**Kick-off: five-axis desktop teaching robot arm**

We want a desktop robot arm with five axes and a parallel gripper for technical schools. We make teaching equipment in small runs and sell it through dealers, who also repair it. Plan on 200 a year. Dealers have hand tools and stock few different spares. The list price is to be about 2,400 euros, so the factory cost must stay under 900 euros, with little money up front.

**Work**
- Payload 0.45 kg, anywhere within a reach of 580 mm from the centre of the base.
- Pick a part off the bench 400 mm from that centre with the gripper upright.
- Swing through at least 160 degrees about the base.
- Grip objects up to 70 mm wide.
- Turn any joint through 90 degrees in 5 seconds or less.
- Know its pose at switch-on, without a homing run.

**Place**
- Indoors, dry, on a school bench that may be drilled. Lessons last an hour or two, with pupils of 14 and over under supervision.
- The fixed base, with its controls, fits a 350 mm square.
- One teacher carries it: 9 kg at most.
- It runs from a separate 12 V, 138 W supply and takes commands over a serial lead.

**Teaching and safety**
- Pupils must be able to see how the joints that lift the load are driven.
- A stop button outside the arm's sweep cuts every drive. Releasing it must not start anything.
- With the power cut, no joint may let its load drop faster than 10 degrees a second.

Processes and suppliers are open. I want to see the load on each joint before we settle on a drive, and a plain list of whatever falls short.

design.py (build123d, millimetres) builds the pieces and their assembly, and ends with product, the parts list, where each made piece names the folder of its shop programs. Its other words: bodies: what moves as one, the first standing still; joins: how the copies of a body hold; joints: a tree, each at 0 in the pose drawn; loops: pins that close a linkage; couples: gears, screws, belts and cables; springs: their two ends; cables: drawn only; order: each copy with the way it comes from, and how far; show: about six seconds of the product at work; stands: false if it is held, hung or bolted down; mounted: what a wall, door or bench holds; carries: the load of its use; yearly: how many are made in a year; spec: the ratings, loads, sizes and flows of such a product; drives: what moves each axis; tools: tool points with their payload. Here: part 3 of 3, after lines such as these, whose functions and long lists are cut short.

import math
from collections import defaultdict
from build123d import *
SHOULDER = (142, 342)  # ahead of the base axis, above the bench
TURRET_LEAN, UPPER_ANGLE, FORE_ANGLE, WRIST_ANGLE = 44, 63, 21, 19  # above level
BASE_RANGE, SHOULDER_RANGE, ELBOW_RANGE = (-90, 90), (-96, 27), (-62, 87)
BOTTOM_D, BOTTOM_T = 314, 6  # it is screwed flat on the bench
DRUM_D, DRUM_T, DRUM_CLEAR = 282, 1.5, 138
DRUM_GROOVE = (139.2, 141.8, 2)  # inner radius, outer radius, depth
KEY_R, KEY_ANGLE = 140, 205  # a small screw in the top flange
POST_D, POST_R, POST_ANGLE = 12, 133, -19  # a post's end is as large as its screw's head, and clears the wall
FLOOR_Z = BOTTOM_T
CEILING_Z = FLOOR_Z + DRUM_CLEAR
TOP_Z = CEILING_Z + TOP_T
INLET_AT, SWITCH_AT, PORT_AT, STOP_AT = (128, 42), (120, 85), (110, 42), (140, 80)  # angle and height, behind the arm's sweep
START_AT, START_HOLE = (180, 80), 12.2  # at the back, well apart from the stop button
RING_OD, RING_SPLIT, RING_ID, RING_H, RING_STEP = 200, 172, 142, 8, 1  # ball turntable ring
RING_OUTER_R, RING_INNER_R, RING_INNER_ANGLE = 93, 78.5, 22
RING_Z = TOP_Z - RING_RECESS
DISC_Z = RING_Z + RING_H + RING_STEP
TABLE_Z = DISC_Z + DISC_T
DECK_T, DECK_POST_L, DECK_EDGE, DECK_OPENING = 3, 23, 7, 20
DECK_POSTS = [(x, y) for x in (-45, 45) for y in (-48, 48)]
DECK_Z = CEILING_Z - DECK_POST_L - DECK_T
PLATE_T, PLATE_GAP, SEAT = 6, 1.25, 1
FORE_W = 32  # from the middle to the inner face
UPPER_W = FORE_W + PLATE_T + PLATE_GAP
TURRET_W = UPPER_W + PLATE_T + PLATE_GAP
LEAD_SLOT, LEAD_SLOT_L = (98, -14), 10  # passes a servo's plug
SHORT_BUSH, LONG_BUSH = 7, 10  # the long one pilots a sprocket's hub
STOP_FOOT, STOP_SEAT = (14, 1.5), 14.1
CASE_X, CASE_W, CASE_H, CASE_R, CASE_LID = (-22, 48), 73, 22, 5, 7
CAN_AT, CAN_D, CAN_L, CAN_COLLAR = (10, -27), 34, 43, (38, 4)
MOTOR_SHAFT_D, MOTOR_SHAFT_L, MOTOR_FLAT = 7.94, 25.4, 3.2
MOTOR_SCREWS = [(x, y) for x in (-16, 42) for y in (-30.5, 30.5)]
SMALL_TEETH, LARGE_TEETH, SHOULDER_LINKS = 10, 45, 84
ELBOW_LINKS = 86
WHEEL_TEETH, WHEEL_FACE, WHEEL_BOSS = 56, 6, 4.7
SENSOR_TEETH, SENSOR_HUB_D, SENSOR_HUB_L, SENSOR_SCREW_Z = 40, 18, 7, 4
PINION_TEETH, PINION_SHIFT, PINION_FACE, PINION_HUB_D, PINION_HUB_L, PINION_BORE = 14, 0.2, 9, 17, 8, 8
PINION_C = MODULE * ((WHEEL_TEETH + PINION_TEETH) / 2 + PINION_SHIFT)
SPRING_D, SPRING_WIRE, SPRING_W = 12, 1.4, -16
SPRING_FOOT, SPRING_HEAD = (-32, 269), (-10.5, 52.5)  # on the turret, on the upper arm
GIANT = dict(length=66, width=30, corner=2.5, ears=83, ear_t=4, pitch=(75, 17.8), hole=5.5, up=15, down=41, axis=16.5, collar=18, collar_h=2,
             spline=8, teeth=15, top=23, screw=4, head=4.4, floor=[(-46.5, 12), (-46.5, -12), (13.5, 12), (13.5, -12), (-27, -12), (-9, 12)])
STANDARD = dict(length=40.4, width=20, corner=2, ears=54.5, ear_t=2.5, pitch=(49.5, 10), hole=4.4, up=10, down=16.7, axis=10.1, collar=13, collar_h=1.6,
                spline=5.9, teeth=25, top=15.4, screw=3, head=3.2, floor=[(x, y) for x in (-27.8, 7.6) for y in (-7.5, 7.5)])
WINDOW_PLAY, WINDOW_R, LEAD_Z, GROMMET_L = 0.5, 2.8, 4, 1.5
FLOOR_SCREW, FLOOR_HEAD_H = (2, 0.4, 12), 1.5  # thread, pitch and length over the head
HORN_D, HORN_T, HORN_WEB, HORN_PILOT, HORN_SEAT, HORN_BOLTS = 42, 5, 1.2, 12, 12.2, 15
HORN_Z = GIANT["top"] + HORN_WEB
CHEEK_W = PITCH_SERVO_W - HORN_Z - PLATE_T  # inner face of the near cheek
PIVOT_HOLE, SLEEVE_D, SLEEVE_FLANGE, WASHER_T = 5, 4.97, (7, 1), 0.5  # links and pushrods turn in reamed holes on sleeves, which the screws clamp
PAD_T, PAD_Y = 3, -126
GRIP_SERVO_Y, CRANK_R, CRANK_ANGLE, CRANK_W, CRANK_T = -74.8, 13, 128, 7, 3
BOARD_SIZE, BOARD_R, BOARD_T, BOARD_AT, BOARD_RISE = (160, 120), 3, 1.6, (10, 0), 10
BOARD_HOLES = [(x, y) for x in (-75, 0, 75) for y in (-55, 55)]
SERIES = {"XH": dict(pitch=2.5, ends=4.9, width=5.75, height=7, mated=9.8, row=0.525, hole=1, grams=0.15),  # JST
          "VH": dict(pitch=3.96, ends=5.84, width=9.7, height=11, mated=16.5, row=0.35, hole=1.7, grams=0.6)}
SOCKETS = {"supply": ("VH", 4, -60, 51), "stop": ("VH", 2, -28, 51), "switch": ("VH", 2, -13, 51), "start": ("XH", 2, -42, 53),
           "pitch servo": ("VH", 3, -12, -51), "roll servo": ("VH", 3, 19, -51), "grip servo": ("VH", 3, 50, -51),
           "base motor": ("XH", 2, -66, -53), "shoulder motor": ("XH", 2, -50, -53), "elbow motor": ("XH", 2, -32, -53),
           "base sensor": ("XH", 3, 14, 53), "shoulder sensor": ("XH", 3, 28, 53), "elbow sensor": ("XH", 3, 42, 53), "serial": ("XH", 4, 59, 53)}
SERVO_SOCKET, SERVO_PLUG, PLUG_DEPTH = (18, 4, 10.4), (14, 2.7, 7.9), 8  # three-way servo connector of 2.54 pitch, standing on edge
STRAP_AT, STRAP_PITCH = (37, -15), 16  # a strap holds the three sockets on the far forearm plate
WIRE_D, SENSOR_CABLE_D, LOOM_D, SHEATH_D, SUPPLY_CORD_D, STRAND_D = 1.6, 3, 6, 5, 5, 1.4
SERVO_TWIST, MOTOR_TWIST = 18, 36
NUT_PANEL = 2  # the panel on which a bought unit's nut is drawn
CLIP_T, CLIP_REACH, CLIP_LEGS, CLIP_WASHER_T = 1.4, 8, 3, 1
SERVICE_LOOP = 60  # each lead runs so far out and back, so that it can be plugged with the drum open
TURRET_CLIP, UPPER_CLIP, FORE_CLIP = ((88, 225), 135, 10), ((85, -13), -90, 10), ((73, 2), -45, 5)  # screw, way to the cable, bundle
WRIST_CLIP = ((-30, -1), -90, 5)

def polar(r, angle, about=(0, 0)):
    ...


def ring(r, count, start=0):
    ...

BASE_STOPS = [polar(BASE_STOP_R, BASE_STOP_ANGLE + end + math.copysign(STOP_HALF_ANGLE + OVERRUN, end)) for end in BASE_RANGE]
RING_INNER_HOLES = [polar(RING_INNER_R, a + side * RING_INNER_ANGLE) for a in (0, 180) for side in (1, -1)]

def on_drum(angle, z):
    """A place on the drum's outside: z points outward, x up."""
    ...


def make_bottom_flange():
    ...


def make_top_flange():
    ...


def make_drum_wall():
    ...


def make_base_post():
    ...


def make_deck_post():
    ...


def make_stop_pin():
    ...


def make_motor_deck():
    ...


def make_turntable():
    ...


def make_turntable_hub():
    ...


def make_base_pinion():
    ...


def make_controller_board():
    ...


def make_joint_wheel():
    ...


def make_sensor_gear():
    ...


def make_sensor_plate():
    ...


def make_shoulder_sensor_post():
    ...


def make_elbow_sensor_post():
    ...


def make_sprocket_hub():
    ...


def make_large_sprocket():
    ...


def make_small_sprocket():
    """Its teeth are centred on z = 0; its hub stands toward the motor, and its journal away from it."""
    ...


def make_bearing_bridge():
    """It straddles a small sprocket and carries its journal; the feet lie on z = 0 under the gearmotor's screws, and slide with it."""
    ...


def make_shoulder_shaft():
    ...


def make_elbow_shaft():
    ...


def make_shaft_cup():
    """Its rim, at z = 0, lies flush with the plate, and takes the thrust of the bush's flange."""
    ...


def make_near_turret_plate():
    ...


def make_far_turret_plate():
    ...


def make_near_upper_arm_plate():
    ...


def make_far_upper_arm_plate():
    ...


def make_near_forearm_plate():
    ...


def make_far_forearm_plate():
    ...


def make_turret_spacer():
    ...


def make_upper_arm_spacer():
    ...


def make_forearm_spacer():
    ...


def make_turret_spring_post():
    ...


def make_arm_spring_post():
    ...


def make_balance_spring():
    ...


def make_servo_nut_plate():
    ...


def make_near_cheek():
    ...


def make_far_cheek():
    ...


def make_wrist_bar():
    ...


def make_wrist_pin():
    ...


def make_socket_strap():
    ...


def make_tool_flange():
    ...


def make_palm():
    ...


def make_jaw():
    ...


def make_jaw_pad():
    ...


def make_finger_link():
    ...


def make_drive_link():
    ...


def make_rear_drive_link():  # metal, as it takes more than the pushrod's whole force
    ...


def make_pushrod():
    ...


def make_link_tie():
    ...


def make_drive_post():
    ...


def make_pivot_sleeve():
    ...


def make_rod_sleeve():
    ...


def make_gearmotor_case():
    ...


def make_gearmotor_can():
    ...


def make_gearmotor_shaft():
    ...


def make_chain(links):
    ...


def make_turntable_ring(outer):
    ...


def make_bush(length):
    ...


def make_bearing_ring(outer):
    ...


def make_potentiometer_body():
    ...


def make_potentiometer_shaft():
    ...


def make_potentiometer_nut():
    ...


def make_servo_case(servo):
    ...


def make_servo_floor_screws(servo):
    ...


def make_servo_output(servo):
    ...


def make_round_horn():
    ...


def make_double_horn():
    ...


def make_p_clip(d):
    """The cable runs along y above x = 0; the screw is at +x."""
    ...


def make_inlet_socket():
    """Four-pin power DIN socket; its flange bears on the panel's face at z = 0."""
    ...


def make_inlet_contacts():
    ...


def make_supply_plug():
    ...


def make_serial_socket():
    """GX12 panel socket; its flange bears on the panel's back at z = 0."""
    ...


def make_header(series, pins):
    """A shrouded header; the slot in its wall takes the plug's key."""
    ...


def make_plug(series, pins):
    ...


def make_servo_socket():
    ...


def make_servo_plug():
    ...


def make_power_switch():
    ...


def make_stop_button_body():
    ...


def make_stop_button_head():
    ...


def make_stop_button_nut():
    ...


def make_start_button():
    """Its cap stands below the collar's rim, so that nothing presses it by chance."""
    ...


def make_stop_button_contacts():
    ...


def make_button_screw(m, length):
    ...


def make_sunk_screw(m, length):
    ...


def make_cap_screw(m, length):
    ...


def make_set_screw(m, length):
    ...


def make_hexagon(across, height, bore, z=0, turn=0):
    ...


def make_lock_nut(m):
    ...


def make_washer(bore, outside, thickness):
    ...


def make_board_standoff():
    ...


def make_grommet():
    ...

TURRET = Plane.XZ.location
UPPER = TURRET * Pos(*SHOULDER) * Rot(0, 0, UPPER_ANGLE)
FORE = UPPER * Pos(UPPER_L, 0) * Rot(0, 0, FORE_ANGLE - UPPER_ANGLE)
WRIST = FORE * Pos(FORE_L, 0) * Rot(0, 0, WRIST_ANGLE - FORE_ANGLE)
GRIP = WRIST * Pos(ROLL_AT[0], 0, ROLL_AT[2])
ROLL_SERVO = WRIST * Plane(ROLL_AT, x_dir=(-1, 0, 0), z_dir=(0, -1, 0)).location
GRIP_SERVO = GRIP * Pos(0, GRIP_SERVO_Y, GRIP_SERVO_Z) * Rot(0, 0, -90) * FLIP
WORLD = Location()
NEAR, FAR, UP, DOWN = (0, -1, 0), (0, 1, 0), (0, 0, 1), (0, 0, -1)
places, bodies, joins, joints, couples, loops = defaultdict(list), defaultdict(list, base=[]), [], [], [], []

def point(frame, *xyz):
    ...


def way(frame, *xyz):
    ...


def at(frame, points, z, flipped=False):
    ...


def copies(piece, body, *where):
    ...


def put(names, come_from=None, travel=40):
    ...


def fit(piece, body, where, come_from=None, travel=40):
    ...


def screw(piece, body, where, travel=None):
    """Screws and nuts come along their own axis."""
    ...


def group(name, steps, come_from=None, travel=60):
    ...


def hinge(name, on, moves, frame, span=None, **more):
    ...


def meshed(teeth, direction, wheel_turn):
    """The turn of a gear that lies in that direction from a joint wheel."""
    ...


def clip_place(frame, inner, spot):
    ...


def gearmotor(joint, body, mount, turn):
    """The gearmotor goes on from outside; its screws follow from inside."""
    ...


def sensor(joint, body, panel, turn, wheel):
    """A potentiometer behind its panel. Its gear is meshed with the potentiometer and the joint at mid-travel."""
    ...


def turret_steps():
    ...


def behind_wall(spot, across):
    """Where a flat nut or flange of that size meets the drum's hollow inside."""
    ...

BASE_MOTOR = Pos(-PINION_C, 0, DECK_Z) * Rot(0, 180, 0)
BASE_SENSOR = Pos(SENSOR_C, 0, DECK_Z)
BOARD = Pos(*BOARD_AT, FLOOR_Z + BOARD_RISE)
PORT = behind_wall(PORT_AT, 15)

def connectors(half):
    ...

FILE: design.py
def base_steps():
    posts, turn = ring(POST_R, 4, POST_ANGLE), meshed(PINION_TEETH, 180, 0)
    pinion = Pos(-PINION_C, 0, DECK_Z + DECK_T + 3) * Rot(0, 0, turn)
    outward = lambda spot, sign=1: way(on_drum(*spot), 0, 0, sign)
    hinge("base", "base", "turret", WORLD, BASE_RANGE)
    couples.append({"follows": "base motor", "drive": "base", "ratio": WHEEL_TEETH / PINION_TEETH, "between": ["Base pinion-1", "Joint wheel-3"]})
    joins.extend([["Power switch-1", "Drum wall-1", "snap"], ["Grommet-1", "Motor deck-1", "snap"]])
    joins.append(["Supply plug-1", "Inlet socket-1", "press"])  # held by the socket's snap lock
    return [
        *group("top flange", [
            fit("Top flange", "base", Pos(0, 0, CEILING_Z)),
            fit("Base post", "base", at(WORLD, posts, FLOOR_Z), DOWN),
            screw("Sunk screw M5x16", "base", at(WORLD, posts, TOP_Z)),
            screw("Sunk screw M3x8", "base", at(WORLD, [polar(KEY_R, KEY_ANGLE)], TOP_Z)),
            fit("Deck post", "base", at(WORLD, DECK_POSTS, DECK_Z + DECK_T), DOWN),
            screw("Sunk screw M4x16", "base", at(WORLD, DECK_POSTS, RING_Z)),
            fit("Stop pin", "base", at(WORLD, BASE_STOPS, TOP_Z - STOP_FOOT[1]), UP),
            screw("Button screw M4x12", "base", at(WORLD, BASE_STOPS, CEILING_Z, True)),
            *group("turntable ring", [  # the inner ring's screws are locked in it as studs, so the arm lifts off once their nuts are undone
                put(copies("Turntable inner ring", "turret", Pos(0, 0, RING_Z)) + copies("Turntable outer ring", "base", Pos(0, 0, RING_Z))),
                screw("Sunk screw M4x20", "turret", at(WORLD, RING_INNER_HOLES, RING_Z + RING_STEP, True))], UP),
            screw("Button screw M4x14", "base", at(WORLD, ring(RING_OUTER_R, 4, 45), CEILING_Z, True)),
            *group("motor deck", [
                fit("Motor deck", "base", Pos(0, 0, DECK_Z)),
                fit("Grommet", "base", Pos(0, 0, DECK_Z + DECK_T), UP),
                gearmotor("base", "base", BASE_MOTOR, -turn),
                screw("Button screw M4x12", "base", at(BASE_MOTOR, MOTOR_SCREWS, -DECK_T, True)),
                fit("Base pinion", "base motor", pinion, UP),
                screw("Set screw M4x5", "base motor", [pinion * Pos(0, MOTOR_FLAT + 5, PINION_HUB_L / 2) * Rot(-90, 0, 0)]),
                *sensor("base", "base", BASE_SENSOR, meshed(SENSOR_TEETH, 0, 0), "Joint wheel-3")], DOWN, 120),
            screw("Button screw M4x12", "base", at(WORLD, DECK_POSTS, DECK_Z, True), DRUM_CLEAR)], DOWN),
        screw("Lock nut M4", "turret", at(WORLD, RING_INNER_HOLES, TABLE_Z), 10),
        *group("drum", [
            fit("Drum wall", "base", Pos(0, 0, FLOOR_Z - DRUM_GROOVE[2])),
            put(copies("Inlet socket", "base", on_drum(*INLET_AT)) + copies("Inlet contacts", "base", on_drum(*INLET_AT)), outward(INLET_AT)),
            fit("Inlet nut", "base", behind_wall(INLET_AT, 22) * Pos(0, 0, NUT_PANEL), outward(INLET_AT, -1)),
            fit("Power switch", "base", on_drum(*SWITCH_AT), outward(SWITCH_AT)),
            fit("Serial socket", "base", PORT, outward(PORT_AT, -1)),
            fit("Serial socket nut", "base", on_drum(*PORT_AT) * Pos(0, 0, -NUT_PANEL), outward(PORT_AT)),
            put(copies("Stop button", "base", on_drum(*STOP_AT)) + copies("Stop button head", "base", on_drum(*STOP_AT)), outward(STOP_AT)),
            fit("Stop button nut", "base", behind_wall(STOP_AT, 29) * Pos(0, 0, NUT_PANEL), outward(STOP_AT, -1)),
            fit("Stop button contacts", "base", on_drum(*STOP_AT), outward(STOP_AT, -1)),
            fit("Start button", "base", on_drum(*START_AT), outward(START_AT)),
            fit("Start button nut", "base", behind_wall(START_AT, 14) * Pos(0, 0, NUT_PANEL), outward(START_AT, -1))], DOWN, 150),
        *group("bottom flange", [
            fit("Bottom flange", "base", WORLD),
            fit("Board standoff", "base", at(BOARD, BOARD_HOLES, -BOARD_RISE), UP),
            screw("Sunk screw M3x10", "base", at(BOARD, BOARD_HOLES, -BOARD_RISE - BOTTOM_T, True)),
            *group("controller", [fit("Controller board", "base", BOARD), put(connectors("header"), UP)], UP),
            screw("Button screw M3x6", "base", at(BOARD, BOARD_HOLES, BOARD_T)),
            put(connectors("plug"), UP)], DOWN),
        screw("Sunk screw M5x16", "base", at(WORLD, posts, 0, True)),
        fit("Supply plug", "base", on_drum(*INLET_AT), outward(INLET_AT))]


order = turret_steps() + base_steps()


def every(piece, shape):
    return [place * shape for place in places[piece]]


if __name__ == "__main__":
    assembly = Compound(children=[
        *every("Bottom flange", make_bottom_flange()),  # Bottom flange
        *every("Top flange", make_top_flange()),  # Top flange
        *every("Turntable", make_turntable()),  # Turntable
        *every("Near turret plate", make_near_turret_plate()),  # Near turret plate
        *every("Far turret plate", make_far_turret_plate()),  # Far turret plate
        *every("Near upper arm plate", make_near_upper_arm_plate()),  # Near upper arm plate
        *every("Far upper arm plate", make_far_upper_arm_plate()),  # Far upper arm plate
        *every("Near forearm plate", make_near_forearm_plate()),  # Near forearm plate
        *every("Far forearm plate", make_far_forearm_plate()),  # Far forearm plate
        *every("Near cheek", make_near_cheek()),  # Near cheek
        *every("Far cheek", make_far_cheek()),  # Far cheek
        *every("Wrist bar", make_wrist_bar()),  # Wrist bar
        *every("Palm", make_palm()),  # Palm
        *every("Jaw", make_jaw()),  # Jaw

        *every("Base post", make_base_post()),  # Base post
        *every("Deck post", make_deck_post()),  # Deck post
        *every("Stop pin", make_stop_pin()),  # Stop pin
        *every("Turret spacer", make_turret_spacer()),  # Turret spacer
        *every("Upper arm spacer", make_upper_arm_spacer()),  # Upper arm spacer
        *every("Forearm spacer", make_forearm_spacer()),  # Forearm spacer
        *every("Shoulder sensor post", make_shoulder_sensor_post()),  # Shoulder sensor post
        *every("Elbow sensor post", make_elbow_sensor_post()),  # Elbow sensor post
        *every("Turntable hub", make_turntable_hub()),  # Turntable hub
        *every("Sprocket hub", make_sprocket_hub()),  # Sprocket hub
        *every("Link tie", make_link_tie()),  # Link tie
        *every("Drive post", make_drive_post()),  # Drive post
        *every("Drum wall", make_drum_wall()),  # Drum wall
        *every("Motor deck", make_motor_deck()),  # Motor deck
        *every("Sensor plate", make_sensor_plate()),  # Sensor plate
        *every("Tool flange", make_tool_flange()),  # Tool flange
        *every("Rear drive link", make_rear_drive_link()),  # Rear drive link
        *every("Sensor gear", make_sensor_gear()),  # Sensor gear
        *every("Finger link", make_finger_link()),  # Finger link
        *every("Drive link", make_drive_link()),  # Drive link
        *every("Pushrod", make_pushrod()),  # Pushrod
        *every("Shoulder shaft", make_shoulder_shaft()),  # Shoulder shaft
        *every("Elbow shaft", make_elbow_shaft()),  # Elbow shaft
        *every("Wrist pin", make_wrist_pin()),  # Wrist pin
        *every("Large sprocket", make_large_sprocket()),  # Large sprocket
        *every("Joint wheel", make_joint_wheel()),  # Joint wheel
        *every("Base pinion", make_base_pinion()),  # Base pinion
        *every("Turret spring post", make_turret_spring_post()),  # Turret spring post
        *every("Arm spring post", make_arm_spring_post()),  # Arm spring post
        *every("Balance spring", make_balance_spring()),  # Balance spring
        *every("Jaw pad", make_jaw_pad()),  # Jaw pad
        *every("Controller board", make_controller_board()),  # Controller board
        *every("Servo nut plate", make_servo_nut_plate()),  # Servo nut plate
        *every("Shaft cup", make_shaft_cup()),  # Shaft cup
        *every("Pivot sleeve", make_pivot_sleeve()),  # Pivot sleeve
        *every("Rod sleeve", make_rod_sleeve()),  # Rod sleeve
        *every("Socket strap", make_socket_strap()),  # Socket strap
        *every("Small sprocket", make_small_sprocket()),  # Small sprocket
        *every("Bearing bridge", make_bearing_bridge()),  # Bearing bridge
        *every("Gearmotor case", make_gearmotor_case()),  # Gearmotor case
        *every("Gearmotor can", make_gearmotor_can()),  # Gearmotor can
        *every("Gearmotor shaft", make_gearmotor_shaft()),  # Gearmotor shaft
        *every("Bearing inner ring", make_bearing_ring(False)),  # Bearing inner ring
        *every("Bearing outer ring", make_bearing_ring(True)),  # Bearing outer ring
        *every("Shoulder chain", make_chain(SHOULDER_LINKS)),  # Shoulder chain
        *every("Elbow chain", make_chain(ELBOW_LINKS)),  # Elbow chain
        *every("Turntable outer ring", make_turntable_ring(True)),  # Turntable outer ring
        *every("Turntable inner ring", make_turntable_ring(False)),  # Turntable inner ring
        *every("Bush 7", make_bush(SHORT_BUSH)),  # Bush 7
        *every("Bush 10", make_bush(LONG_BUSH)),  # Bush 10
        *every("Potentiometer", make_potentiometer_body()),  # Potentiometer
        *every("Potentiometer shaft", make_potentiometer_shaft()),  # Potentiometer shaft
        *every("Potentiometer nut", make_potentiometer_nut()),  # Potentiometer nut
        *every("Giant servo", make_servo_case(GIANT)),  # Giant servo
        *every("Giant servo screws", make_servo_floor_screws(GIANT)),  # Giant servo screws
        *every("Giant servo output", make_servo_output(GIANT)),  # Giant servo output
        *every("Round horn", make_round_horn()),  # Round horn
        *every("Standard servo", make_servo_case(STANDARD)),  # Standard servo
        *every("Standard servo screws", make_servo_floor_screws(STANDARD)),  # Standard servo screws
        *every("Standard servo output", make_servo_output(STANDARD)),  # Standard servo output
        *every("Double horn", make_double_horn()),  # Double horn
        *every("Servo socket", make_servo_socket()),  # Servo socket
        *every("Servo plug", make_servo_plug()),  # Servo plug
        *every("P-clip 5", make_p_clip(5)),  # P-clip 5
        *every("P-clip 10", make_p_clip(10)),  # P-clip 10
        *every("Clip washer", make_washer(3.2, 12, CLIP_WASHER_T)),  # Clip washer
        *every("Board standoff", make_board_standoff()),  # Board standoff
        *every("Inlet socket", make_inlet_socket()),  # Inlet socket
        *every("Inlet contacts", make_inlet_contacts()),  # Inlet contacts
        *every("Inlet nut", make_hexagon(22, 3, 18, -NUT_PANEL - 3)),  # Inlet nut
        *every("Supply plug", make_supply_plug()),  # Supply plug
        *every("Serial socket", make_serial_socket()),  # Serial socket
        *every("Serial socket nut", make_hexagon(14, 2, 12, NUT_PANEL)),  # Serial socket nut
        *every("Power switch", make_power_switch()),  # Power switch
        *every("Stop button", make_stop_button_body()),  # Stop button
        *every("Stop button head", make_stop_button_head()),  # Stop button head
        *every("Stop button nut", make_stop_button_nut()),  # Stop button nut
        *every("Stop button contacts", make_stop_button_contacts()),  # Stop button contacts
        *every("Start button", make_start_button()),  # Start button
        *every("Start button nut", make_hexagon(14, 2, 12, -NUT_PANEL - 2)),  # Start button nut
        *every("VH header 2", make_header("VH", 2)),  # VH header 2
        *every("VH plug 2", make_plug("VH", 2)),  # VH plug 2
        *every("VH header 3", make_header("VH", 3)),  # VH header 3
        *every("VH plug 3", make_plug("VH", 3)),  # VH plug 3
        *every("VH header 4", make_header("VH", 4)),  # VH header 4
        *every("VH plug 4", make_plug("VH", 4)),  # VH plug 4
        *every("XH header 2", make_header("XH", 2)),  # XH header 2
        *every("XH plug 2", make_plug("XH", 2)),  # XH plug 2
        *every("XH header 3", make_header("XH", 3)),  # XH header 3
        *every("XH plug 3", make_plug("XH", 3)),  # XH plug 3
        *every("XH header 4", make_header("XH", 4)),  # XH header 4
        *every("XH plug 4", make_plug("XH", 4)),  # XH plug 4
        *every("Grommet", make_grommet()),  # Grommet
        *every("Washer M3", make_washer(3.2, 7, WASHER_T)),  # Washer M3
        *every("Button screw M3x6", make_button_screw(3, 6)),  # Button screw M3x6
        *every("Button screw M3x8", make_button_screw(3, 8)),  # Button screw M3x8
        *every("Button screw M3x10", make_button_screw(3, 10)),  # Button screw M3x10
        *every("Button screw M3x12", make_button_screw(3, 12)),  # Button screw M3x12
        *every("Button screw M3x20", make_button_screw(3, 20)),  # Button screw M3x20
        *every("Button screw M3x25", make_button_screw(3, 25)),  # Button screw M3x25
        *every("Button screw M4x8", make_button_screw(4, 8)),  # Button screw M4x8
        *every("Button screw M4x10", make_button_screw(4, 10)),  # Button screw M4x10
        *every("Button screw M4x12", make_button_screw(4, 12)),  # Button screw M4x12
        *every("Button screw M4x14", make_button_screw(4, 14)),  # Button screw M4x14
        *every("Button screw M4x18", make_button_screw(4, 18)),  # Button screw M4x18
        *every("Button screw M5x10", make_button_screw(5, 10)),  # Button screw M5x10
        *every("Button screw M5x12", make_button_screw(5, 12)),  # Button screw M5x12
        *every("Button screw M5x16", make_button_screw(5, 16)),  # Button screw M5x16
        *every("Cap screw M5x16", make_cap_screw(5, 16)),  # Cap screw M5x16
        *every("Cap screw M5x30", make_cap_screw(5, 30)),  # Cap screw M5x30
        *every("Lock nut M3", make_lock_nut(3)),  # Lock nut M3
        *every("Lock nut M4", make_lock_nut(4)),  # Lock nut M4
        *every("Nut M5", make_hexagon(8, 4.7, 5)),  # Nut M5
        *every("Set screw M3x6", make_set_screw(3, 6)),  # Set screw M3x6
        *every("Set screw M4x5", make_set_screw(4, 5)),  # Set screw M4x5
        *every("Sunk screw M3x8", make_sunk_screw(3, 8)),  # Sunk screw M3x8
        *every("Sunk screw M3x10", make_sunk_screw(3, 10)),  # Sunk screw M3x10
        *every("Sunk screw M3x12", make_sunk_screw(3, 12)),  # Sunk screw M3x12
        *every("Sunk screw M3x16", make_sunk_screw(3, 16)),  # Sunk screw M3x16
        *every("Sunk screw M4x10", make_sunk_screw(4, 10)),  # Sunk screw M4x10
        *every("Sunk screw M4x16", make_sunk_screw(4, 16)),  # Sunk screw M4x16
        *every("Sunk screw M4x20", make_sunk_screw(4, 20)),  # Sunk screw M4x20
        *every("Sunk screw M4x30", make_sunk_screw(4, 30)),  # Sunk screw M4x30
        *every("Sunk screw M5x12", make_sunk_screw(5, 12)),  # Sunk screw M5x12
        *every("Sunk screw M5x16", make_sunk_screw(5, 16)),  # Sunk screw M5x16
    ])


# ================================================================ product
def made(name, material, finish, **more):
    return {name: {"folder": name.lower().replace(" ", "_"), "material": material, "finish": finish, **more}}


def unit(bought, material, finish, grams, *threads, **more):
    return {"bought": bought, "material": material, "finish": finish, "grams": grams, **({"threads": list(threads)} if threads else {}), **more}


def thread(d, pitch, z0, z1, x=0, y=0, male=False):
    return {"male": male, "d": d, "pitch": pitch, "from": [x, y, z0], "to": [x, y, z1]}


def floor_threads(servo, male):
    d, pitch, length = FLOOR_SCREW
    return [thread(d, pitch, FLOOR_HEAD_H - servo["down"], length - servo["down"], x, y, male) for x, y in servo["floor"]]


def several(names, material, finish):
    return {name: entry for each in names for name, entry in made(each, material, finish).items()}


# Set screws, studs and the screws of horns, shafts, spring posts and pushrods go in with thread lock, and metal teeth are greased.
# The thread lock is a dry patch, bought on the screws: the liquid kind would crack the ABS that they pass through.
# Screws that clamp ABS are drawn to 15 MPa on the smaller of the two faces that press it.
STANDARDS = {"Button screw": "ISO7380", "Cap screw": "ISO4762", "Sunk screw": "ISO10642", "Set screw": "ISO4026", "Lock nut": "ISO10511", "Nut": "ISO4032",
             "Washer": "ISO7089"}
GEARMOTOR = "flat spur gear motor 12 V, 15 rpm, 2.5 N m rated, 5.6 N m peak, 2 A stall, shaft 8 mm, 133 N overhung"
GIANT_SERVO = "giant-scale analogue hobby servo 66 x 30 x 58, six case screws, 6 V, 2.4 N m, 5 A stall"
STANDARD_SERVO = "standard-size low-profile metal-geared hobby servo 40 x 20 x 27, 6 V, 1 N m, 2 A stall"
POTENTIOMETER = "rotary potentiometer 16 mm, 10k linear, 300 degrees, D shaft 20, M7"
TURNTABLE_RING = "four-point ball bearing turntable ring 200 x 142 x 9, aluminium, both rings tapped M4"
STOP_BUTTON = "emergency stop button 22 mm, 30 mm head, twist release, 1 NC"
START_BUTTON = "momentary push button, panel M12, green, recessed cap, 1 NO"
INLET = "power DIN socket, 4 pins of 7.5 A, snap lock, panel M18"
SERIAL_SOCKET = "GX aviation connector, 12 mm panel socket, 4 pins, 125 V, 5 A"
pieces = {
    **several(["Bottom flange", "Top flange", "Turntable", "Near turret plate", "Far turret plate", "Near upper arm plate", "Far upper arm plate",
               "Near forearm plate", "Far forearm plate", "Near cheek", "Far cheek", "Wrist bar", "Palm", "Jaw"], "ABS", "#1e1e22 plastic"),
    **several(["Base post", "Deck post", "Stop pin", "Turret spacer", "Upper arm spacer", "Forearm spacer", "Shoulder sensor post", "Elbow sensor post",
               "Turntable hub", "Sprocket hub", "Link tie", "Drive post", "Shaft cup"], "aluminium 6061-T6", "aluminium"),
    **several(["Drum wall", "Motor deck", "Sensor plate", "Tool flange", "Rear drive link", "Socket strap"], "aluminium 5052-H32", "aluminium"),
    **several(["Sensor gear", "Finger link", "Drive link", "Pushrod"], "acetal (POM)", "white plastic"),
    **several(["Shoulder shaft", "Elbow shaft", "Wrist pin", "Pivot sleeve", "Rod sleeve"], "stainless steel 303", "stainless steel"),
    **several(["Large sprocket", "Joint wheel"], "aluminium 7075-T6", "aluminium"),
    **several(["Base pinion", "Turret spring post", "Arm spring post"], "free-cutting steel 11SMnPb30", "blackened steel"),
    **made("Balance spring", "spring steel", "zinc steel"),
    **made("Jaw pad", "rubber NBR", "grey rubber"),
    **made("Controller board", "FR4", "green plastic"),
    **several(["Servo nut plate", "Bearing bridge"], "mild steel S235", "blackened steel"),
    **made("Small sprocket", "steel C45", "blackened steel"),
    "Gearmotor case": unit(GEARMOTOR, "zinc", "zinc", 300, *[thread(4, 0.7, 0, 11, x, y) for x, y in MOTOR_SCREWS]),
    "Gearmotor can": unit(GEARMOTOR, "steel", "black plastic", 130),
    "Gearmotor shaft": unit(GEARMOTOR, "steel", "steel", 20),
    **{f"Bearing {half} ring": {"bought": "BEARING 6801", "finish": "steel"} for half in ("inner", "outer")},
    "Shoulder chain": unit(f"roller chain 04C-1, simplex, {SHOULDER_LINKS} pitches", "steel", "blackened steel", 74),
    "Elbow chain": unit(f"roller chain 04C-1, simplex, {ELBOW_LINKS} pitches", "steel", "blackened steel", 76),
    "Turntable outer ring": unit(TURNTABLE_RING, "aluminium", "aluminium", 175, *[thread(4, 0.7, 0, RING_H, x, y) for x, y in ring(RING_OUTER_R, 4, 45)]),
    "Turntable inner ring": unit(TURNTABLE_RING, "aluminium", "aluminium", 160, *[thread(4, 0.7, RING_STEP, RING_STEP + RING_H, x, y) for x, y in RING_INNER_HOLES]),
    **{f"Bush {length}": unit(f"dry plastic plain bearing with flange, 8 x 10 x {length}, flange 15 x 1", "pa66, fibre-filled, with solid lubricant", "dark grey plastic", grams)
       for length, grams in ((SHORT_BUSH, 0.45), (LONG_BUSH, 0.55))},
    "Potentiometer": unit(POTENTIOMETER, "zinc steel", "zinc steel", 6.5, thread(7, 0.75, 1, 7, male=True)),
    "Potentiometer shaft": unit(POTENTIOMETER, "aluminium", "aluminium", 1.6),
    "Potentiometer nut": unit(POTENTIOMETER, "nickel brass", "nickel", 0.8, thread(7, 0.75, 2, 4.5)),
    "Giant servo": unit(GIANT_SERVO, "pa6, glass-filled", "black plastic", 148, *floor_threads(GIANT, False)),
    "Giant servo screws": unit(GIANT_SERVO, "steel", "nickel", 2.5, *floor_threads(GIANT, True)),
    "Giant servo output": unit(GIANT_SERVO, "brass", "brass", 3, thread(4, 0.7, GIANT["top"], GIANT["up"])),
    "Round horn": unit("round servo horn 42 mm, 15-tooth spline, four M3", "aluminium", "aluminium", 19,
                       *[thread(3, 0.5, HORN_Z, HORN_Z - HORN_T, x, y) for x, y in ring(HORN_BOLTS, 4, 45)]),
    "Standard servo": unit(STANDARD_SERVO, "pa6, glass-filled", "black plastic", 44, *floor_threads(STANDARD, False)),
    "Standard servo screws": unit(STANDARD_SERVO, "steel", "nickel", 1.4, *floor_threads(STANDARD, True)),
    "Standard servo output": unit(STANDARD_SERVO, "brass", "brass", 1.2, thread(3, 0.5, STANDARD["top"], STANDARD["up"])),
    "Double horn": unit("double servo horn 26 mm, 25-tooth spline, two M3", "aluminium", "aluminium", 3,
                        *[thread(3, 0.5, STANDARD["top"], STANDARD["top"] + CRANK_T, x, y) for x, y in ring(CRANK_R, 2)]),
    "Servo socket": unit("keyed servo socket, 3 ways, 2.54 pitch, on an extension lead of 0.5 mm2", "gilded brass contacts in nylon", "black plastic", 0.8),
    "Servo plug": unit("keyed servo plug, 3 ways, 2.54 pitch, on the servo's own lead", "gilded brass contacts in nylon", "black plastic", 0.4),
    "P-clip 5": unit("nylon P-clip 5 mm, 10 wide, M3, black", "pa6", "black plastic", 0.6, flexible=True),
    "P-clip 10": unit("nylon P-clip 10 mm, 10 wide, M3, black", "pa6", "black plastic", 0.85, flexible=True),
    "Clip washer": unit("repair washer 3.2 x 12 x 1, zinc steel", "mild steel", "zinc steel", 0.8),
    "Board standoff": unit("hexagon standoff M3 x 10, female-female, 5.5 across flats, brass", "brass", "brass", 1.8, thread(3, 0.5, 0, 5), thread(3, 0.5, 10, 5)),
    "Inlet socket": unit(INLET, "pa6, glass-filled", "black plastic", 6, thread(18, 1, -16, 0, male=True)),
    "Inlet contacts": unit(INLET, "brass, nickel-plated", "nickel", 1.3),
    "Inlet nut": unit(INLET, "brass, nickel-plated", "nickel", 4, thread(18, 1, -5, -2)),
    "Supply plug": unit("power DIN plug, 4 pins, on the lead of a 12 V 11.5 A supply", "pvc", "black plastic", 12),
    "Serial socket": unit(SERIAL_SOCKET, "zinc alloy, nickel plated", "nickel", 6.2, thread(12, 1, 0, 9.5, male=True)),
    "Serial socket nut": unit(SERIAL_SOCKET, "brass, nickel plated", "nickel", 1, thread(12, 1, 2, 4)),
    "Power switch": unit("rectangular rocker switch 21 x 15, cut-out 19.2 x 13, 1-pole, 10 A", "pa66", "black plastic", 4),
    "Stop button": unit(STOP_BUTTON, "pa6", "black plastic", 14, thread(22, 1.5, -13, -0.5, male=True)),
    "Stop button head": unit(STOP_BUTTON, "pa6", "red plastic", 9),
    "Stop button nut": unit(STOP_BUTTON, "pa6", "grey plastic", 4, thread(22, 1.5, -8, -2)),
    "Stop button contacts": unit(STOP_BUTTON, "pa6", "grey plastic", 17),
    "Start button": unit(START_BUTTON, "pa6", "green plastic", 5, thread(12, 1, -20, 0, male=True)),
    "Start button nut": unit(START_BUTTON, "brass, nickel plated", "nickel", 1, thread(12, 1, -4, -2)),
    **{f"{series} {half} {pins}": unit(f"JST {series} {kind}, {pins} ways", "tinned brass contacts in nylon", "white plastic", pins * SERIES[series]["grams"])
       for series, pins, _, _ in SOCKETS.values() for half, kind in (("header", "connector, shrouded board socket"), ("plug", "connector, keyed crimp plug"))},
    "Grommet": unit("nylon snap-in cable grommet, 20 mm hole, 17 mm bore, panel to 3 mm", "pa66", "black plastic", 1.1),
    **{name: {"bought": f"{STANDARDS[kind]} {name.split()[-1]}", "finish": "zinc steel"} for name in places if (kind := name.rpartition(" ")[0]) in STANDARDS},
}


# ================================================================ harness
def course(body, frame, *points):
    return [(body, (frame * Pos(*p)).position) for p in points]


def bearings(stops):
    """Each stop of a cable with the cable's direction there, and a direction across it."""
    across = Vector(NEAR)
    for k, (body, p) in enumerate(stops):
        legs = p - stops[max(k - 1, 0)][1], stops[min(k + 1, len(stops) - 1)][1] - p
        along = sum((leg.normalized() for leg in legs if leg.length), Vector()).normalized()
        across = (across - along * across.dot(along)).normalized()
        yield body, p, along, across


def beside(stops, a, b):
    return [(body, p + across * a + along.cross(across) * b) for body, p, along, across in bearings(stops)]


def cable(d, colour, stops):
    return [{"d": d, "finish": colour + " plastic",
             "through": [[body, [round(v, 2) for v in p], [round(v, 3) for v in along]] for body, p, along, _ in bearings(stops)]}]


def pair(stops, ends=((), ()), colours=("red", "black")):
    return [wire for side, end, colour in zip((1, -1), ends, colours) for wire in cable(WIRE_D, colour, beside(stops, 0, side * 0.55 * WIRE_D) + list(end))]


def twisted(stretches, d, count, lay):
    """The ways of so many strands, twisted along each stretch; between two stretches they hang free."""
    stops, r = [], 0.54 * d / math.sin(math.pi / count)
    for stretch in stretches:
        path = Spline(*[p for _, p in stretch])
        steps = round(4 * path.length / lay)
        stops += [(stretch[0][0], path @ (k / steps)) for k in range(steps + 1)]
    return [[(body, p + across.rotate(Axis((0, 0, 0), along), 360 * n / count + 90 * (k + 1)) * r) for k, (body, p, along, across) in enumerate(bearings(stops))]
            for n in range(count)]


def servo_lead(*stretches):
    return [wire for strand, colour in zip(twisted(stretches, STRAND_D, 3, SERVO_TWIST), ("yellow", "red", "black")) for wire in cable(STRAND_D, colour, strand)]


def motor_lead(hidden, outside):
    return pair(hidden, twisted([outside], WIRE_D, 2, MOTOR_TWIST))


def from_plug(name, out, r, *points):
    """Up from a plug, round a service loop of bend radius r that lies toward y = out, and on through the drum."""
    series, _, x, y = SOCKETS[name]
    top = BOARD_T + SERIES[series]["mated"]
    rise = [polar(r, a, (r, 4)) for a in (180, 150, 120, 90)]
    turn = [polar(r, a, (SERVICE_LOOP - r, 4 + 2 * r)) for a in range(-90, 91, 45)]
    loop = [(x, y + out * u, top + z) for u, z in (rise + turn if out else rise[:1])]
    return course("base", BOARD, (x, y, top), *loop) + course("base", WORLD, *points)


def through_clip(body, frame, inner, spot):
    return course(body, clip_place(frame, inner, spot) * Pos(0, 0, spot[2] / 2 + CLIP_T), (0, -8, 0), (0, 0, 0), (0, 8, 0))


def to_lugs(k):
    return course(("upper arm", "turret", "base")[k], places["Potentiometer"][k], (0, -27, -4.5), (0, -17.5, -3.55))


def to_tags(spot, *tags):
    return [course("base", on_drum(*spot), (x, y, z - 9), (x, y, z)) for x, y, z in tags]


def servo_exit(servo):
    return [(servo["axis"] + GROMMET_L + out, 0, LEAD_Z - servo["down"]) for out in (4, 0)]


TRUNK = (course("base", WORLD, (0, 0, 97), (0, 0, DECK_Z)) + course("turret", WORLD, (0, 0, DISC_Z - 4), (0, 0, TABLE_Z + 6))
         + course("turret", TURRET, (12, 196, -12), (40, 210, -31), (60, 218, -39)) + through_clip("turret", TURRET, TURRET_W, TURRET_CLIP)
         + course("turret", TURRET, (100, 259, -35), (119, 290, -16)) + course("upper arm", UPPER, (2, -38, -4), (44, -35, -16))
         + through_clip("upper arm", UPPER, UPPER_W, UPPER_CLIP)[::-1])
PAST_HUB, PAST_CLIP = 4, 10  # stops of the trunk after which a branch leaves it
LOOM_START, BREAKOUT = (26, -62, 77), (104, 26, -6)
SHOULDER_FRAME = TURRET * Pos(*SHOULDER) * Rot(0, 0, TURRET_LEAN)
SERVO_SOCKETS = FORE * Pos(*STRAP_AT, SERVO_SOCKET[2] / 2 - FORE_W)
WRIST_CLIP_WAY = through_clip("wrist", WRIST, -CHEEK_W - PLATE_T, WRIST_CLIP)

# Supply: 12 V, 11.5 A from a desktop adapter, by two pins and two wires of 0.75 mm2 a pole. All six drives at their peak draw 10.3 A.
# Control rail: by fuse F2 (0.5 A) and the power switch to the controller A1, whose 5 V feeds the sensors; on by the stop button, and then by the
# start button or K1's second contact, to both relays' coils, which the controller's signal must also close.
# Motor rail: by fuse F1 (11 A) and relay K1 (16 A). The stop button drops K1 and so cuts all six drives; only the start button can pull it in again.
# Relay K2 drops with it, and shorts the shoulder and the elbow motor: the loaded arm then sinks at 5 degrees a second at most. No other brake, no fan.
# Base, shoulder, elbow gearmotor (2 A stall): bridges U1, U2, U3, each limited to 1 A; each by a red and a black wire of 0.5 mm2.
# Pitch, roll, grip servo (5, 5, 2 A stall): a 6 V, 5 A rail each, by converters U4, U5, U6 from the motor rail; pulses from D2, D4, D7.
# Each servo has a three-core extension lead of 0.5 mm2 in the loom, and is plugged to it in the forearm; the sheath beyond is split, and opens.
# Roll and grip lead lie round the pitch horn as far as the wrist's clip, and unwind as the wrist rises. From that clip the grip lead hangs free:
# it is 155 long with its bight, and the roll's range asks 120.
# Base, shoulder, elbow sensor: inputs A0, A1, A2; each by a three-core cable. The serial socket has TX, RX, ground and reset, for loading programs.
cables = [
    *cable(SUPPLY_CORD_D, "black", course("base", on_drum(*INLET_AT), (0, 0, 44), (0, 0, 49))
           + course("base", WORLD, (-134, 156, 43), (-150, 144, 44), (-154, 110, 45), (-151, 60, 46), (-154, 33, 46), (-161, 19, 45), (-168, 11, 45), (-175, 4, 45))),
    *[wire for x in (-3, 3) for wire in pair(beside(from_plug("supply", -1, 8, (-50, 30, 60), (-57, 62, 48)), 0, 0.6 * x), to_tags(INLET_AT, (x, 3, -21), (x, -3, -21)))],
    *pair(from_plug("switch", -1, 8, (-6, 30, 67), (-16, 62, 78), (-36, 80, 88)), to_tags(SWITCH_AT, (7, 0, -20), (0, 0, -20)), ("red", "red")),
    *pair(from_plug("stop", -1, 8, (-24, 22, 72), (-42, 36, 80)),
          [course("base", on_drum(*STOP_AT), *[(0, side * y, z) for y, z in ((20, -60), (33, -48), (26, -39), (13, -39))]) for side in (1, -1)], ("red", "red")),
    *pair(from_plug("start", -1, 8, (-36, 12, 65), (-54, 8, 71), (-84, 3, 76)), to_tags(START_AT, (0, 3, -26), (0, -3, -26)), ("red", "red")),
    *cable(SENSOR_CABLE_D, "grey", from_plug("serial", 0, 12, (70, 46, 47), (66, 26, 52), (44, 16, 52), (16, 34, 50), (10, 56, 48), (2, 80, 44), (-24, 92, 42))
           + course("base", PORT, (0, 0, -22), (0, 0, -10))),
    *pair(from_plug("base motor", -1, 12, (-50, -74, 73), (-34, -50, 82)) + course("base", BASE_MOTOR, (-16, -30, CASE_H + 9), (CAN_AT[0] - CAN_D / 2, CAN_AT[1], CASE_H + 6))),
    *cable(SENSOR_CABLE_D, "grey", from_plug("base sensor", 1, 12, (33, 70, 79), (60, 52, 99)) + to_lugs(2)),
    *motor_lead(from_plug("shoulder motor", -1, 12, (-32, -70, 66), (-16, -40, 69), (-4, -17, 77)) + beside(TRUNK, 6, 0)[:PAST_HUB]
                + course("turret", TURRET, (12, 185, 14), (37, 198, 32)) + course("turret", SHOULDER_FRAME, (-141, -22, 41), (-129, -8, 41), (-123, -1, 44.5)),
                course("turret", SHOULDER_FRAME, (-122, 0, 52), (-119, -6, 59), (-114, -18, 63), (-115, -31, 68), (-127, -39, 74), (-140, -39, 79), (-151, -34, 81))),
    *cable(SENSOR_CABLE_D, "grey", from_plug("shoulder sensor", 1, 12, (30, 52, 71), (10, 12, 77)) + beside(TRUNK, 2, 2.4)[:PAST_CLIP]
           + course("turret", TURRET, (102, 250, -33), (116, 258, -16), (117, 266, -3)) + to_lugs(1)),
    *motor_lead(from_plug("elbow motor", -1, 12, (-16, -66, 67), (-4, -36, 70), (0, -15, 75)) + beside(TRUNK, 4.1, 0)
                + course("upper arm", UPPER, (99, -26, -20), (102, -20, 0), (109, -9, 17), (115, -2, 28), (128, 0, 34), (149, 0, 34), (156, 0, 35.5), (159, 0, 40)),
                course("upper arm", UPPER, (159, 0, 46), (160, -6, 52), (157, -17, 57), (148, -29, 64), (136, -33, 70), (123, -31, 73), (113, -29, 74))),
    *cable(SENSOR_CABLE_D, "grey", from_plug("elbow sensor", 1, 12, (44, 48, 70), (14, 7, 76)) + beside(TRUNK, 2, -2.4)
           + course("upper arm", UPPER, (110, -33, -27), (128, -42, -16), (177, -42, -16), (192, -39, -7)) + to_lugs(0)),
    *[lead for name in ("pitch", "roll", "grip") for lead in cable(SENSOR_CABLE_D, "black", from_plug(name + " servo", -1, 12, LOOM_START))],
    *cable(LOOM_D, "black", course("base", WORLD, LOOM_START, (20, -32, 77), (7, -6, 80)) + beside(TRUNK, -2, 0)
           + course("upper arm", UPPER, (112, -24, -34), (128, -20, -34), (161, -24, -34), (189, -4, -31), (214, 14, -26), (237, 10, -24))
           + course("forearm", FORE, (-8, -16, -25), (10, -16, -26)) + course("forearm", SERVO_SOCKETS, (-SERVO_SOCKET[0] / 2, 0, 0))),
    *cable(SHEATH_D, "black", course("forearm", SERVO_SOCKETS, (SERVO_SOCKET[0] / 2 - PLUG_DEPTH + SERVO_PLUG[0], 0, 0), (26, -1, -0.5))
           + through_clip("forearm", FORE, FORE_W, FORE_CLIP)[::-1] + course("forearm", FORE, (97, 14, -18), BREAKOUT)),
    *servo_lead(course("forearm", FORE, BREAKOUT, (103, 23, 3), (99, 4, 12), (98, -10, 22), (*LEAD_SLOT, 31), (*LEAD_SLOT, 39), (97, -17, 45), (97, -24, 50), (102, -33, 55),
                       (114, -37, 60), (136, -34, 68), (157, -30, 71), (173, -23, 66), (184, -14, 66), (189, -6, 72), (189, -1, 77.5)) + course("forearm", places["Giant servo"][0], *servo_exit(GIANT))),
    *servo_lead(course("forearm", FORE, BREAKOUT, (106, 27, 2), (107, 20, 9), (110, 14, 19), (120, 13, 23.5), (135, 15, 23.5), (148, 19, 23.5), (163, 23, 23.5), (179, 17, 23.5), (186, 0, 23.5)),
                course("wrist", WRIST, (16, -17, 23.5), (0, -23, 23.5), (-13, -19, 23)) + beside(WRIST_CLIP_WAY, 0, 1)
                + course("wrist", WRIST, (-44, -6, 23), (-45, 3, 23), (-43, 13, 15), (-40, 23, 4)) + course("wrist", ROLL_SERVO, *servo_exit(GIANT))),
    *servo_lead(course("forearm", FORE, BREAKOUT, (110, 34, 2), (124, 40, 13), (139, 41, 21), (157, 33, 23), (174, 25, 23.5), (189, 6, 23.5)),
                course("wrist", WRIST, (18, -20, 23.5), (0, -26.5, 23.5), (-15, -22, 23)) + beside(WRIST_CLIP_WAY, 0, -1)
                + course("wrist", WRIST, (-43, -18, 22), (-39, -27, 23), (-28, -31, 24), (-12, -31, 25)),
                course("gripper", GRIP, (8, -45, 25), (-2, -47, 25), (-13, -49, 25), (-20, -56, 24), (-19, -66, 24), (-15, -80, 24), (-11, -91, 22), (-4, -95, 18))
                + course("gripper", GRIP_SERVO, *servo_exit(STANDARD)))]

CHAIN_RATIO, SPUR_RATIO = LARGE_TEETH / SMALL_TEETH, WHEEL_TEETH / PINION_TEETH
MOTOR_RATED, MOTOR_STALL, MOTOR_SPEED = 2.5, 5.6, 90  # N m, N m, degrees a second at the gearmotor's shaft
STALL_AMPS, LIMIT_AMPS, EFFICIENCY = 2, 1.03, 0.9  # the bridges' current limit sets the peak torque


def geared(joint, k, ratio):
    return {"joint": joint, "by": [f"Gearmotor case-{k}", f"Gearmotor shaft-{k}"], "rated": round(MOTOR_RATED * ratio * EFFICIENCY, 1),
            "peak": round(MOTOR_STALL * LIMIT_AMPS / STALL_AMPS * ratio * EFFICIENCY, 1), "speed": MOTOR_SPEED / ratio}


drives = [
    geared("base", 3, SPUR_RATIO),
    geared("shoulder", 2, CHAIN_RATIO),
    geared("elbow", 1, CHAIN_RATIO),
    {"joint": "wrist pitch", "by": ["Giant servo-1", "Giant servo output-1"], "rated": 0.8, "peak": 2.4, "speed": 430},
    {"joint": "wrist roll", "by": ["Giant servo-2", "Giant servo output-2"], "rated": 0.8, "peak": 2.4, "speed": 430},
    {"joint": "grip", "by": ["Standard servo-1", "Standard servo output-1"], "rated": 0.33, "peak": 1, "speed": 350}]
product = {
    "name": "Five-axis teaching robot arm",
    "yearly": 200,
    "pieces": pieces,
    "bodies": bodies,
    "joins": joins,
    "joints": sorted(joints, key=lambda j: ["base", "turret", "upper arm", "forearm", "wrist", "gripper", j["on"]].index(j["on"])),
    "loops": loops,
    "couples": couples,
    "springs": [{"copy": "Balance spring-1", "from": ["turret", point(TURRET, *SPRING_FOOT, SPRING_W)], "to": ["upper arm", point(UPPER, *SPRING_HEAD, SPRING_W)]}],
    "drives": drives,
    "tools": [{"on": "Palm-1", "at": point(GRIP, 0, PAD_Y, 0), "payload_kg": 0.45}],
    "cables": cables,
    "order": order,
    "show": [
        {"move": {"base": -45, "shoulder": -35, "elbow": -10, "wrist pitch": 25, "grip": 120}, "seconds": 1.5},
        {"move": {"shoulder": -68, "elbow": 5, "wrist pitch": 44, "wrist roll": 60}, "seconds": 1.2},
        {"move": {"grip": 30}, "seconds": 0.5},
        {"move": {"base": 50, "shoulder": -15, "elbow": 20, "wrist pitch": 95, "wrist roll": -40}, "seconds": 1.8},
        {"move": {"shoulder": -55, "elbow": -15, "wrist pitch": 51}, "seconds": 1},
        {"move": {"grip": 120}, "seconds": 0.5},
        {"move": {"base": 0, "shoulder": 0, "elbow": 0, "wrist pitch": 0, "wrist roll": 0, "grip": 0}, "seconds": 1.5}],
    "carries": [{"on": ["Jaw-1", "Jaw-2"], "newtons": 4.5}],
    "stands": False,
    "mounted": ["Bottom flange-1"],
    "spec": {"grams": 6600, "volts": 12, "watts": 138,
             "loads": [{"joint": drive["joint"], "newton_metres": drive["peak"]} for drive in drives]},
}
